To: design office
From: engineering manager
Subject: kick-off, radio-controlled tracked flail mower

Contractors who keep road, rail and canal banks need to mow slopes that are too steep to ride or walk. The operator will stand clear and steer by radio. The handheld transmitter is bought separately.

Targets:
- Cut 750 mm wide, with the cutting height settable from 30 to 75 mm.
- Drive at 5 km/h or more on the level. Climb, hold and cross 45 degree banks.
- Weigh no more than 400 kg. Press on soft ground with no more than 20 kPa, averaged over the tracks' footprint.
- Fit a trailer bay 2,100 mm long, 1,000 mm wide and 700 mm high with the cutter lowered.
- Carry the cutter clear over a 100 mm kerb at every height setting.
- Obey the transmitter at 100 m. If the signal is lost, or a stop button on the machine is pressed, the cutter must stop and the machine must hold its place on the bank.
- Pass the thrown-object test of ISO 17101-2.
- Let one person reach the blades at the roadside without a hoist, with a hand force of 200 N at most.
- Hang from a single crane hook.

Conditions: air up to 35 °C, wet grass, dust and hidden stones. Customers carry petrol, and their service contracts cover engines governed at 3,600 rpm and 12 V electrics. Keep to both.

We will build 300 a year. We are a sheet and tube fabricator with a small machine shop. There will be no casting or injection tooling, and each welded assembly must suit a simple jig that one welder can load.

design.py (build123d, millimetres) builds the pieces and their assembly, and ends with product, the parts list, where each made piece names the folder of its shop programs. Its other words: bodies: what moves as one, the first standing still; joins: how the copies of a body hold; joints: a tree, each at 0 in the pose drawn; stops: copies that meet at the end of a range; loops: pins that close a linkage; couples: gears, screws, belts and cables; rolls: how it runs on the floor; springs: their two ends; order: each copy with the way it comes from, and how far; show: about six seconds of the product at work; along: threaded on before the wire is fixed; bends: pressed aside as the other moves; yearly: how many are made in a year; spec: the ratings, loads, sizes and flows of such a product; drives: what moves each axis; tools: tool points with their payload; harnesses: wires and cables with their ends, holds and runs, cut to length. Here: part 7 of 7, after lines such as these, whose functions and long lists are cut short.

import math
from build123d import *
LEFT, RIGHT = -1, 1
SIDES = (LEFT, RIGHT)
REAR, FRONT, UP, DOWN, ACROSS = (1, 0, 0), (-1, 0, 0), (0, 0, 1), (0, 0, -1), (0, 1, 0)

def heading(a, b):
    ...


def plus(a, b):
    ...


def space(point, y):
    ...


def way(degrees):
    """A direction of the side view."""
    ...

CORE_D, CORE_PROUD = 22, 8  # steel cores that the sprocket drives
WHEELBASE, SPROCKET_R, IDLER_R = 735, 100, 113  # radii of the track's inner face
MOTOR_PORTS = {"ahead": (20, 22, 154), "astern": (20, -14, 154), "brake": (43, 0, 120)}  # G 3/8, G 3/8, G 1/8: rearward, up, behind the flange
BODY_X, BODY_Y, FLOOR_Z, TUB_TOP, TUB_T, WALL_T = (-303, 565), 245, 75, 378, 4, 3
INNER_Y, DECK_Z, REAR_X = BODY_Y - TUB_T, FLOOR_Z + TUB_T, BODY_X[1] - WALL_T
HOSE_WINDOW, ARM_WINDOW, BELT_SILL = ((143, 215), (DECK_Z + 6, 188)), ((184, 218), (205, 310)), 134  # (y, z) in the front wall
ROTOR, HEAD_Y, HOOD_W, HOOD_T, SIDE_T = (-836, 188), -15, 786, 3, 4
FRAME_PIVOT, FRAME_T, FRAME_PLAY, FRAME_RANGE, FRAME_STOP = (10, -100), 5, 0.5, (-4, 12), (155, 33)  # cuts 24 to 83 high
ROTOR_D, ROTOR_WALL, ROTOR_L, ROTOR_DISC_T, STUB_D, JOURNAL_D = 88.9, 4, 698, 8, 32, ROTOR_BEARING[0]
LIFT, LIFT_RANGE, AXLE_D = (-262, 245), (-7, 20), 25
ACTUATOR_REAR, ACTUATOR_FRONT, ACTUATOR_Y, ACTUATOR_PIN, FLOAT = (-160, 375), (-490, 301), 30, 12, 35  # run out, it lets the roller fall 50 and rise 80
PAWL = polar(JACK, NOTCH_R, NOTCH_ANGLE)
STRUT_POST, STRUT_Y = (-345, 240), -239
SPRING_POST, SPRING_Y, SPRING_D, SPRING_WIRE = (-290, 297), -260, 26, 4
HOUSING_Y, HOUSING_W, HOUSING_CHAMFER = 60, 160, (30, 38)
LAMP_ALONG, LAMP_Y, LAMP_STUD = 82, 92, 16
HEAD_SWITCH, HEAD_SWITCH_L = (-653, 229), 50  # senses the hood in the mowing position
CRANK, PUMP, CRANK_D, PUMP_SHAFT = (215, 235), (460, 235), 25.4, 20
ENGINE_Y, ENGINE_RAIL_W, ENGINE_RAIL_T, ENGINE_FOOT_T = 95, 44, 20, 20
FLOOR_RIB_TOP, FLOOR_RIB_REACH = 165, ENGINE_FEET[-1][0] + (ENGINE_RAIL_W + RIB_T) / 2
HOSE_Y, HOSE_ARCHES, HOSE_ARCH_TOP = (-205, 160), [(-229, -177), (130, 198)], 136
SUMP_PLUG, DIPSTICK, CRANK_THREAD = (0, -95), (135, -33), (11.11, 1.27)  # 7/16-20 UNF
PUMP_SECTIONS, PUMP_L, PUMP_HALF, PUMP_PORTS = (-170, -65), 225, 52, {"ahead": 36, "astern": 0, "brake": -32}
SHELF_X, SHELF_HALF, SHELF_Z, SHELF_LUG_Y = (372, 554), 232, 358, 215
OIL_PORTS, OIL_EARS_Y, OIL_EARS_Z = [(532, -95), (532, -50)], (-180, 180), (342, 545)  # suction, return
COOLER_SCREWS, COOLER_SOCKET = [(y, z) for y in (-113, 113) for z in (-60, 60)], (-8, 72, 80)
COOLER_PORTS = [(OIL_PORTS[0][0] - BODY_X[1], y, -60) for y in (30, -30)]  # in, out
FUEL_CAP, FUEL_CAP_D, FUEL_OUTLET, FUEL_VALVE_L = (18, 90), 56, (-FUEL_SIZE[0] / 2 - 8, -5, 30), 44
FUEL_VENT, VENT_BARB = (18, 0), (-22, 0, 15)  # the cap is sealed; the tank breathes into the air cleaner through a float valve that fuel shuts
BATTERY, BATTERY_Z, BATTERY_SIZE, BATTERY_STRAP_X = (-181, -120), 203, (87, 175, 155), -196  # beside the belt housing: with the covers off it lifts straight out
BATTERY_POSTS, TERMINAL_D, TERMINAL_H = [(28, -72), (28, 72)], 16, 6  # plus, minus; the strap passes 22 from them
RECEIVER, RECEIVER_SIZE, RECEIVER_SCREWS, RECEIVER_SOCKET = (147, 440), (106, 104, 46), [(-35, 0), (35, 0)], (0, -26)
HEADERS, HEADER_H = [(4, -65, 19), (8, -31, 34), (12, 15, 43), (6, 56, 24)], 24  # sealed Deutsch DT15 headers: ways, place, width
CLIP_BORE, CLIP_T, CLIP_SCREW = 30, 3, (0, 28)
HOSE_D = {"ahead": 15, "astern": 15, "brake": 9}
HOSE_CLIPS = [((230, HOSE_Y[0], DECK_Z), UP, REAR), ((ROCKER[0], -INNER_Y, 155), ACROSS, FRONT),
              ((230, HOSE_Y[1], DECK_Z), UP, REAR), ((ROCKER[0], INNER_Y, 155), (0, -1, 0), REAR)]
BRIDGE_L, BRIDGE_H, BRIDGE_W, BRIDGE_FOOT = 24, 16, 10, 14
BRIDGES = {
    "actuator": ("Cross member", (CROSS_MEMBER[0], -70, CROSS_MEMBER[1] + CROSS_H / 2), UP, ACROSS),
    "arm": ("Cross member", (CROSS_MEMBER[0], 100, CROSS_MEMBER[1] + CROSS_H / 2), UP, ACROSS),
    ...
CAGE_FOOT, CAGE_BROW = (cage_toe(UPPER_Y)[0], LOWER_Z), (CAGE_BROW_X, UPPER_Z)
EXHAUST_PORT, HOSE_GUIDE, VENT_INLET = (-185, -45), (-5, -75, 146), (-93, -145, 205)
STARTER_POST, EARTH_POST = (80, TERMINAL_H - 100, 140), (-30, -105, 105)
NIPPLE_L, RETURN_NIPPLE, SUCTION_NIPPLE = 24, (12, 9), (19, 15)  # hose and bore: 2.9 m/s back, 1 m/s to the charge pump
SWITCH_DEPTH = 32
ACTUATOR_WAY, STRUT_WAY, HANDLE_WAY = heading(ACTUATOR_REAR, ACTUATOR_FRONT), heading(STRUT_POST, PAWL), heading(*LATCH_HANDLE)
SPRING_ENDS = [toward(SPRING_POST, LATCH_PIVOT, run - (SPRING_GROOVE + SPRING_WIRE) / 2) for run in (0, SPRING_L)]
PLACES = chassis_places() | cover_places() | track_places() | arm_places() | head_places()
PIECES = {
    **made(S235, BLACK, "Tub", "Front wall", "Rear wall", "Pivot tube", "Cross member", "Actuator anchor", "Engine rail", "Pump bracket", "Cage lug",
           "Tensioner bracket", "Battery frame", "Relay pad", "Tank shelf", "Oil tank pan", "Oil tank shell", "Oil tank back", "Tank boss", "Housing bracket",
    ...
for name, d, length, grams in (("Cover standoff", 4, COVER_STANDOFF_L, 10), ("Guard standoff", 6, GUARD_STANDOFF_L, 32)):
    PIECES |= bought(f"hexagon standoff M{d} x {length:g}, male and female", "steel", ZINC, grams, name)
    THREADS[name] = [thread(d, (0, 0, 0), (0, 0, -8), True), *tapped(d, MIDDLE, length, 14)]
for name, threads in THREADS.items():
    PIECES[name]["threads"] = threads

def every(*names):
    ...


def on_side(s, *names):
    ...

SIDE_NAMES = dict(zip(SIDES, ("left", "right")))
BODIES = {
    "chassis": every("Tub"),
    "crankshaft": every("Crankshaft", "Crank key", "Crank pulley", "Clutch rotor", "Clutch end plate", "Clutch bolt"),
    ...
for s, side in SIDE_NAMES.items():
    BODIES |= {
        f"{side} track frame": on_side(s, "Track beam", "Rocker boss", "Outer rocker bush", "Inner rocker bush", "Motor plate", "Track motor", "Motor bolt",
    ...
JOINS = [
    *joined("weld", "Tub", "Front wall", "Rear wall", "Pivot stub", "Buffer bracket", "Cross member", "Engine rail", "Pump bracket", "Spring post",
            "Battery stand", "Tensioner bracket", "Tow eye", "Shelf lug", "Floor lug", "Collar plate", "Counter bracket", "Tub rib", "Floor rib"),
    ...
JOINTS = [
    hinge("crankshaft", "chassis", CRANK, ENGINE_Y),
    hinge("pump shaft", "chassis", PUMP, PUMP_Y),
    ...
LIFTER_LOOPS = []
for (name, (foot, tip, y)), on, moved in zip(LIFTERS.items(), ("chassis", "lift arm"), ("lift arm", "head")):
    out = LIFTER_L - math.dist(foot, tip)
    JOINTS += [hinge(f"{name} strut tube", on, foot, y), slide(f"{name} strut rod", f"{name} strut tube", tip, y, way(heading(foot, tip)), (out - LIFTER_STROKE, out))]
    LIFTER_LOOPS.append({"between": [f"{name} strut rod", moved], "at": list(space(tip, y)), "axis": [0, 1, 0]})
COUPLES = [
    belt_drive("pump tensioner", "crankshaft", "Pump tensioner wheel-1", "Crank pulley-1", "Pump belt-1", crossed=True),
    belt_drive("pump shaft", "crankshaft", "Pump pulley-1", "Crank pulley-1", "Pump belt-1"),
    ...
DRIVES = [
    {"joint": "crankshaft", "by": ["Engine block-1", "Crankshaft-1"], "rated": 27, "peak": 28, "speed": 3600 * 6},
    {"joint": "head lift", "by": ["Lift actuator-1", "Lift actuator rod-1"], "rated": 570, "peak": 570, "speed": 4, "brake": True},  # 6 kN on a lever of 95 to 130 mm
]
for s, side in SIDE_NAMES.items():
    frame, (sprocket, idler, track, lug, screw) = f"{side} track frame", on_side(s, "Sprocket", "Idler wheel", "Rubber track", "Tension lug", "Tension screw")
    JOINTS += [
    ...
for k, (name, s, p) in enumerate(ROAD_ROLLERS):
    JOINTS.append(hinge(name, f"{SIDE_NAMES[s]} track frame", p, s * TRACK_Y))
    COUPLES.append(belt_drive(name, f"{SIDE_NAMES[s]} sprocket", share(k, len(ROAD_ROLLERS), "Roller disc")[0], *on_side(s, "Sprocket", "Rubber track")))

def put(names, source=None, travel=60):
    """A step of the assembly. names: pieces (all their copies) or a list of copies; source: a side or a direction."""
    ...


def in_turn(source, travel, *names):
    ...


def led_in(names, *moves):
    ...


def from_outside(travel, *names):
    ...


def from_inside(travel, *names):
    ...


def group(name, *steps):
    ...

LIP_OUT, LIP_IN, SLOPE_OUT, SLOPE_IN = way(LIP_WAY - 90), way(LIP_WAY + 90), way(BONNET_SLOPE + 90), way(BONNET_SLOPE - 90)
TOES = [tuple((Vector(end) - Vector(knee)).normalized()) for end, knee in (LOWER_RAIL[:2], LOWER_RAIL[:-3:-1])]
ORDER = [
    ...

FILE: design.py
    led_in("Belly pan", (-17, 0, -28), (-10, 0, -25), (0, 0, -175)) | {"turn": {"at": [BODY_X[0] + WALL_T, HOUSING_Y, BELT_SILL + 26], "axis": ACROSS, "angle": -30}},
    put("Belly screw", DOWN),
    group("tail pipe", put("Tail pipe"), put("Tail pipe flange", RIGHT)), *in_turn(RIGHT, 50, "@tail pipe", "Tail pipe screw"),
    group("nose", put("Nose panel"), *from_inside(20, "Nose nut"), put("Bonnet nut", SLOPE_IN, 10)), put("@nose", UP, 150), *from_outside(20, "Nose screw"),
    group("bonnet", put("Bonnet"), put("Top grille", DOWN), put("Front grille", SLOPE_IN)), put("@bonnet", UP, 100), put("Bonnet screw", SLOPE_OUT),
    led_in("Filler hatch", (22, 0, 0), (0, 0, 60)), put("Bonnet knob", UP),
    *in_turn(LEFT, 35, "Oil gauge", "Gauge bolt"),
    group("upper cage", put("Upper rail"), put("Crossbar", way(heading(CAGE_BROW, CAGE_FOOT)), 220), put("Lashing eye", UP)),
    group("cage", put("Lower rail"), *in_turn(UP, 60, "Side post", "Rear post"), put("@upper cage", way(65), 260), put("Cage tab", DOWN),
          *[put([copy], toe) for name in ("Cage plate", "Rail plug") for copy, toe in zip(every(name), TOES)]),
    put("@cage", UP, 320), *from_outside(25, "Cage bolt"), put("Cage tab bolt", REAR, 25),
]

# Electrics, all at 12 V
#   BAT: the 18 Ah battery, charged at 20 A by the engine through the starter's post. It feeds the starter (80 A for seconds) and the relay box.
#   FEED: BAT behind the 3 A fuse. The key switch makes it IGN, which runs the receiver (0.25 A). Stop button and the receiver's stop contact
#       lie in series between IGN and RUN. RUN holds two main relays in series, is the engine's run input, and is read by the controller.
#       Without it ignition and injector stop, the fuel valve shuts, the clutch brakes the rotor, the pumps spring to neutral and the track brakes close.
#   +12V_LIFT: BAT behind the relays and the 20 A blade fuse, to the lift actuator's own driver (7 A lifting, 18 A at its limit), which is on the CAN bus.
#   +12V: BAT behind the relays and the 25 A blade fuse, to the controller's J1.
#   On J2, with a low-side switch each: clutch 4 A and brake release valve 1.5 A, fused 8 A together; +12V_FAN, 8 A, oil cooler 5 A; +12V_LAMP, 2 A, lamp 0.9 A.
#   CLUTCH_FEED, BRAKE_FEED: each of these two coils has a high-side switch as well, so that no one chafed wire or shorted switch can work it. The controller
#       reads both feeds back, and closes neither switch while one is held at earth or at 12 V. The head switch itself gates the clutch's feed.
#   +12V_UNITS, fused 8 A, on J3 with the CAN bus: engine (injection, ignition, throttle, starter relay) 3 A, swash actuators 1.3 A each, fuel valve 0.7 A.
#   J4 takes RUN and the receiver's side of the bus, and feeds the head switch.
#   CANH, CANL: one line of twisted pairs, in and out of each unit: lift actuator, receiver, controller, engine, left and right swash actuator. It ends in 120 ohm
#       in the lift actuator, and in the right swash actuator, where earthing pin 5 switches the resistor in and sets the second address.
#   The clutch closes only while the head switch sees the hood and the lift is under 12 degrees; on slopes over 20 degrees the tilt sensor keeps the head down,
#       and the tracks stop there until a raised head is down.
def port(name, by, point, out, number=1, **more):
    """An end on a bought unit, given in the unit's own coordinates."""
    unit = Plane(PLACES[name][number - 1])
    return {"on": f"{name}-{number}", "by": by, "at": list(unit.from_local_coords(point)), "out": list(unit.from_local_coords(out) - unit.origin), **more}


def header(number):
    return {"board": "Controller board-1", "ref": f"J{number}", "by": f"Deutsch {HEADERS[number - 1][0]}", "out": ACROSS}


def tied(bridge, bundle):
    _, foot, up, along = BRIDGES[bridge]
    return {"tie": f"Tie bridge-{list(BRIDGES).index(bridge) + 1}", "at": list(Vector(foot) + Vector(up) * (BRIDGE_H + bundle / 2)), "along": along}


def clipped(k):
    foot, up, along = HOSE_CLIPS[k]
    return {"by": f"Hose clip-{k + 1}", "at": list(Vector(foot) + Vector(up) * (CLIP_BORE / 2 + CLIP_T)), "along": along}


def sleeved(*via):
    return {"via": list(via), "cover": "braid"}


def battery_lug(pole, out):
    return port("Battery", "ring M6", (*BATTERY_POSTS[pole], BATTERY_SIZE[2] + TERMINAL_H), out, row=UP)


POWER, COIL, SIGNAL = "AWG14", "0.75 mm2", "0.5 mm2"
CAN_UNITS = {"engine": 3, "left swash": 1.3, "right swash": 1.3}  # amps
CAN_IN, CAN_OUT = (3, 4), (7, 8)
CAN_LINE = [("lift", (5, 6), "radio", CAN_OUT), ("radio", CAN_IN, "inputs", (2, 5)), ("units", (5, 8), "engine", CAN_IN),
            ("engine", CAN_OUT, "left swash", CAN_IN), ("left swash", CAN_OUT, "right swash", CAN_IN)]
SWITCHED = {"lamp": ("+12V_LAMP", SIGNAL, 0.9), "brake": ("BRAKE_FEED", COIL, 1.5), "clutch": ("CLUTCH_FEED", COIL, 4), "cooler": ("+12V_FAN", COIL, 5)}
HARNESSES = [
    {"name": "Battery plus", "after": "@left side",
     "ends": {"battery": battery_lug(0, ACROSS), "starter": port("Engine block", "ring M6", STARTER_POST, UP, row=ACROSS), "relays": port("Relay box", "lead", (-15, 42, 30), ACROSS)},
     "holds": {"front": tied("battery", 8), "tray": tied("starter", 8)},
     # Neither lead has a fuse before its end, so both are sleeved all the way
     "runs": [sleeved("battery", 270, [-150, -115, 385], [-105, -100, 400], [-50, -160, 395], "front", 220, "tray", 250, [260, -90, 440], [290, -20, 425], "starter"),
              sleeved("battery", 185, [-160, -100, 385], [-140, -80, 410], "relays")],
     "wires": [["BAT", "battery.1", "starter.1", "10 mm2 red", 20], ["BAT", "battery.1", "relays.1", "4 mm2 red", 20]]},
    {"name": "Battery minus", "after": "@left side",
     "ends": {"battery": battery_lug(1, (0, -1, 0)), "engine": port("Engine block", "ring M6", EARTH_POST, (0, -1, 0), row=UP), "relays": port("Relay box", "lead", (15, 42, 30), ACROSS)},
     "holds": {"tray": tied("earth", 7)},
     "runs": [["battery", 280, [-140, -95, 390], [-90, -100, 410], [-40, -155, 420], "tray", 250, [150, -120, 385], [185, -70, 365], "engine"],
              ["battery", 190, [-150, -100, 400], [-120, -65, 425], [-90, -85, 415], "relays"]],
     "wires": [["GND", "battery.1", "engine.1", "10 mm2 black", 20], ["GND", "battery.1", "relays.1", "4 mm2 black", 20]]},
    {"name": "Main loom", "after": "@left side",
     "ends": {"supply": header(1), "outputs": header(2), "units": header(3), "inputs": header(4),
              "relays": port("Relay box", "Deutsch 12", (36, 8, 32), REAR, row=ACROSS),
              "radio": port("Radio receiver", "Deutsch 8", (*RECEIVER_SOCKET, -10), DOWN, row=REAR),
              "lift": port("Lift actuator", "Deutsch 6", (45, 12, -34), DOWN, row=way(ACTUATOR_WAY)),
              "lamp": port("Work lamp", "M8 4", (0, 0, -LAMP_STUD), DOWN),
              "head": port("Head switch", "M8 4", (0, 0, HEAD_SWITCH_L), UP),
              "cooler": port("Oil cooler", "Deutsch 2", COOLER_SOCKET, FRONT, row=ACROSS),
              "fuel": port("Fuel valve", "Deutsch 2", (34, 0, 18), REAR, row=ACROSS),
              "engine": port("Engine block", "Deutsch 8", (25, -135, 130), UP, row=REAR, keyed="wedge lock B"),
              "left swash": port("Swash actuator", "Deutsch 8", (-43, 0, 28), FRONT, 1, row=ACROSS, keyed="wedge lock A"),
              "right swash": port("Swash actuator", "Deutsch 8", (-43, 0, 28), FRONT, 2, row=ACROSS, keyed="wedge lock B"),
              "brake": port("Tandem pump", "Deutsch 2", (-78, sum(PUMP_SECTIONS) / 2, 0), FRONT, row=ACROSS),
              "clutch": port("Clutch coil", "Deutsch 2", (0, -78, 45), (0, -1, 0), row=REAR),
              "stop": port("Stop button body", "spade 6.3", (0, 0, -SWITCH_DEPTH), DOWN, row=ACROSS, pitch=11),
              "key": port("Key switch body", "spade 6.3", (0, 0, -SWITCH_DEPTH), DOWN, row=ACROSS, pitch=11)},
     "holds": {"t1": tied("controller", 14), "t2": tied("relay", 13), "t3": tied("actuator", 11), "t4": tied("arm", 11), "t5": tied("lamp", 5),
               "t6": tied("pumps", 13), "t7": tied("valve", 10), "t8": tied("clutch", 7), "t9": tied("switches", 6), "t10": tied("belt", 8), "t11": tied("head", 5), "t12": tied("riser", 6),
               "fan": {"at": [305, -95, 475], "along": REAR}},
     "runs": [["supply", 115, "fan"], ["outputs", 100, "fan"], ["units", 105, "fan"], ["inputs", 125, "fan"], ["engine", 130, "fan"], ["fuel", 160, "fan"],
              sleeved("fan", 135, "t1", 165, "t2", 245, [-40, -145, 445], [-65, -110, 400], "t3", 185, [-105, 30, 418], "t4", 205, [-150, 130, 385], "t5"),
              ["t1", 140, [165, -125, 450], "radio"], ["t2", 115, "relays"], ["t4", 180, [-120, 150, 385], [-180, 125, 360], "lift"], ["t5", 115, "lamp"],
              sleeved("t5", 245, [-400, 68, 340], "t11", 130, "head"), sleeved("fan", 225, [375, -145, 470], [440, -155, 445], "t12"),
              sleeved("fan", 230, [358, -110, 450], [352, -160, 375], "t6", 105, "t7", 90, "t10", 120, "t8"), ["t10", 175, "cooler"],
              ["t6", 140, [355, -115, 340], [345, -95, 315], "left swash"], ["t7", 125, [360, 0, 340], [350, 10, 315], "right swash"], ["t7", 130, "brake"],
              sleeved("t8", 215, [280, 190, 370], "clutch"), ["t12", 135, "t9", 80, "stop"], ["t12", 105, "key"]],
     "wires": [*([net, f"relays.{first + pin}", f"{end}.{pin}", f"{POWER} {colour}", 9] for end, first, rail in (("supply", 0, "+12V"), ("lift", 4, "+12V_LIFT"))
                 for pin, (net, colour) in enumerate(2 * [(rail, "red")] + 2 * [("GND", "black")], 1)),
               ["FEED", "relays.9", "key.1", f"{SIGNAL} red", 0.7], ["IGN", "key.2", "radio.1", f"{SIGNAL} orange", 0.25], ["IGN", "key.2", "stop.1", f"{SIGNAL} orange", 0.4],
               ["STOP", "stop.2", "radio.5", f"{SIGNAL} violet", 0.4], ["RUN", "radio.6", "relays.10", f"{SIGNAL} white", 0.35],
               ["RUN", "radio.6", "inputs.1", f"{SIGNAL} white", 0.05], ["RUN", "units.6", "engine.5", f"{SIGNAL} white", 0.05], ["GND", "radio.2", "inputs.6", f"{SIGNAL} black", 0.25],
               ["GND", "relays.11", "right swash.5", f"{SIGNAL} black", 0.01],
               ["+12V_LAMP", "inputs.3", "head.1", f"{SIGNAL} brown", 0.01], ["GND", "inputs.4", "head.3", f"{SIGNAL} blue", 0.01], ["HEAD", "units.7", "head.4", f"{SIGNAL} black", 0.01],
               ["+12V_UNITS", "units.4", "fuel.1", f"{COIL} red", 0.7], ["GND", "units.9", "fuel.2", f"{COIL} black", 0.7],
               *(wire for pin, (end, (rail, size, amps)) in enumerate(SWITCHED.items(), 1) for wire in (
                   [rail, f"outputs.{pin}", f"{end}.1", f"{size} red", amps], [end.upper(), f"outputs.{9 - pin}", f"{end}.2", f"{size} blue", amps])),
               *(wire for k, (end, amps) in enumerate(CAN_UNITS.items()) for wire in (
                   ["+12V_UNITS", f"units.{1 + k}", f"{end}.1", f"{COIL} red", amps], ["GND", f"units.{12 - k}", f"{end}.2", f"{COIL} black", amps]))],
     "cables": [{"kind": "2x0.5 twisted pair", "d": 5, "from": a, "to": b,
                 "cores": [[net, str(p), str(q), colour, 0.05] for net, colour, p, q in zip(("CANH", "CANL"), ("yellow", "green"), pins_a, pins_b)]}
                for a, pins_a, b, pins_b in CAN_LINE]},
    {"name": "Fuel line", "after": "Fuel strap screw-1",
     "ends": {"valve": port("Fuel valve", "fitting", (0, 0, FUEL_VALVE_L), UP), "engine": port("Engine block", "fitting", (-165, -145, 161), REAR)},  # at its fuel pump
     "holds": {"guide": {"tie": "Engine block-1", "at": list(space(CRANK, ENGINE_Y) + Vector(HOSE_GUIDE) + Vector(0, 0, 5)), "along": REAR}},
     "runs": [["valve", 121, "guide", 190, [140, -35, 390], "engine"]],
     "cables": [{"kind": "black NBR fuel hose", "d": 10, "from": "valve", "to": "engine"}]},
    {"name": "Vent line", "after": "Fuel strap screw-1",
     "ends": {"valve": port("Vent valve", "fitting", VENT_BARB, FRONT), "engine": port("Engine covers", "fitting", VENT_INLET, REAR)},  # at its air cleaner
     "holds": {"filler": {"tie": "Engine block-1", "at": list(space(CRANK, ENGINE_Y) + Vector(*DIPSTICK, 260) - Vector(0, 15.5)), "along": DOWN}},
     "runs": [["valve", 107, "filler", 295, "engine"]],
     "cables": [{"kind": "black NBR fuel hose", "d": 9, "from": "valve", "to": "engine"}]},
]

# Hydraulics: each pump section drives one track motor in a closed circuit; charge pressure lifts the brakes
# Pressure hoses end in crimped unions, the fuel hose under spring clips
HOSES = {"ahead": ((330, 345), 310), "astern": ((290, 310), 310), "brake": ((260, 280), 270)}  # length to the first clamp, left and right; from the last
HOSE_SPANS = (346, 355)  # between the clamps, left and right
for n, (s, side) in enumerate(SIDE_NAMES.items()):
    HARNESSES.append(
        {"name": f"{side.title()} track hoses", "after": f"@{side} track unit",
         "ends": {f"{unit} {hose}": end for hose, (x, z, depth) in MOTOR_PORTS.items() for unit, end in (
             ("pump", port("Tandem pump", "fitting", (PUMP_PORTS[hose], PUMP_SECTIONS[n] + 15 * s, -92), (0, s, 0))),
             ("motor", port("Track motor", "fitting", (x, -s * z, -depth), REAR, n + 1)))},
         "holds": {"floor": clipped(2 * n), "pivot": clipped(2 * n + 1)},
         "runs": [{"via": ["floor", HOSE_SPANS[n], [CRANK[0] - FLOOR_RIB_REACH, HOSE_Y[n], (DECK_Z + HOSE_ARCH_TOP) / 2], "pivot"], "cover": "ties"},
                  *(run for hose, (first, last) in HOSES.items() for run in ([f"pump {hose}", first[n], "floor"], ["pivot", last, f"motor {hose}"]))],
         "cables": [{"kind": "black steel-braided hydraulic hose, 210 bar", "d": d, "from": f"pump {hose}", "to": f"motor {hose}"} for hose, d in HOSE_D.items()]})
# The charge pump draws from the tank, and its 11 l/min go back from the pumps' case through the cooler
CASE_PORT_X = OIL_PORTS[0][0] - PUMP[0]
for duty, d, length, source, sink in (
        ("Suction", 27, 73, port("Suction nipple", "fitting", (5, 0, NIPPLE_L), UP), port("Tandem pump", "fitting", (CASE_PORT_X - 3, PUMP_SECTIONS[0], 14), UP)),
        ("Drain", 18, 66, port("Tandem pump", "fitting", (CASE_PORT_X + 2, PUMP_SECTIONS[1], -14), DOWN), port("Oil cooler", "fitting", COOLER_PORTS[0], UP)),
        ("Return", 18, 168, port("Oil cooler", "fitting", COOLER_PORTS[1], UP), port("Hose nipple", "fitting", (2, 0, NIPPLE_L), UP))):
    HARNESSES.append({"name": f"{duty} hose", "after": "Oil tank screw-1", "ends": {"in": source, "out": sink}, "runs": [["in", length, "out"]],
                      "cables": [{"kind": "black oil hose", "d": d, "from": "in", "to": "out"}]})


NIPPLE_MOUTH = SHELF_Z - 10 - NIPPLE_L


def travelled(mm):
    turn = -round(math.degrees(mm / (SPROCKET_R - CORE_PROUD + CORE_D / 2)))
    return {"roll": mm, "left sprocket": turn, "right sprocket": turn}


product = {
    "name": "Radio-controlled tracked flail mower",
    "yearly": 300,
    "pieces": PIECES,
    "bodies": BODIES,
    "joins": JOINS,
    "joints": JOINTS,
    "couples": COUPLES,
    "drives": DRIVES,
    # The head's weight keeps the rod's pin at the end of its float slot; over a bump the slot lets go by 35
    "loops": [{"between": ["actuator rod", "lift arm"], "at": list(space(ACTUATOR_FRONT, ACTUATOR_Y)), "axis": [0, 1, 0]},
              {"between": ["gas spring tube", "latch"], "at": list(space(PAWL, STRUT_Y)), "axis": [0, 1, 0]}, *LIFTER_LOOPS],
    "stops": [{"joint": "head lift", "at": LIFT_RANGE[1], "between": ["Arm cheek-1", "Lift stop-1"]},
              {"joint": "service tilt", "at": 0, "between": ["Left rib-1", "Arm tube-1"]},
              *[{"joint": "cutting height", "at": end, "between": ["Clamping lever-1", "Height quadrant-1"]} for end in FRAME_RANGE]],
    "springs": [{"copy": "Relief spring-1", "from": ["chassis", list(space(SPRING_ENDS[0], SPRING_Y))], "to": ["lift arm", list(space(SPRING_ENDS[1], SPRING_Y))]}],
    "bends": [[buffer, *on_side(s, "Track beam")] for s in SIDES for buffer in on_side(s, "Rubber buffer")] + [["Strut apron-1", "Gas strut tube-1"]],
    "rolls": {"along": FRONT, "wheels": [["head roller", "Head roller-1"]]},  # the tracks carry and drive the machine
    "tools": [{"on": "Rotor tube-1", "at": list(space(plus(ROTOR, (0, -ROTOR_D / 2)), HEAD_Y)), "payload_kg": 0}],
    "order": ORDER,
    "harnesses": HARNESSES,
    "show": [{"move": {"key": 90, "head lift": 16}, "seconds": 1},
             {"move": {"left swash plate": 4, "right swash plate": 4}, "seconds": 0.2},
             {"move": {"head lift": 0, "crankshaft": 1080, **travelled(200)}, "seconds": 1.3, "steady": True},
             {"move": {"crankshaft": 3600, **travelled(1000)}, "seconds": 2.5, "steady": True},
             {"move": {"head lift": 12, "crankshaft": 4320, **travelled(1150)}, "seconds": 1}],
    "spec": {"size": [1880, 870, 600], "grams": 330000, "volts": 12, "use": "vehicle, outdoor", "rpm": 3600,
             "flows": [{"of": "oil", "bar": 0.2, "in": [*OIL_PORTS[1], NIPPLE_MOUTH], "out": [*OIL_PORTS[0], NIPPLE_MOUTH], "bore": 8}]},
}
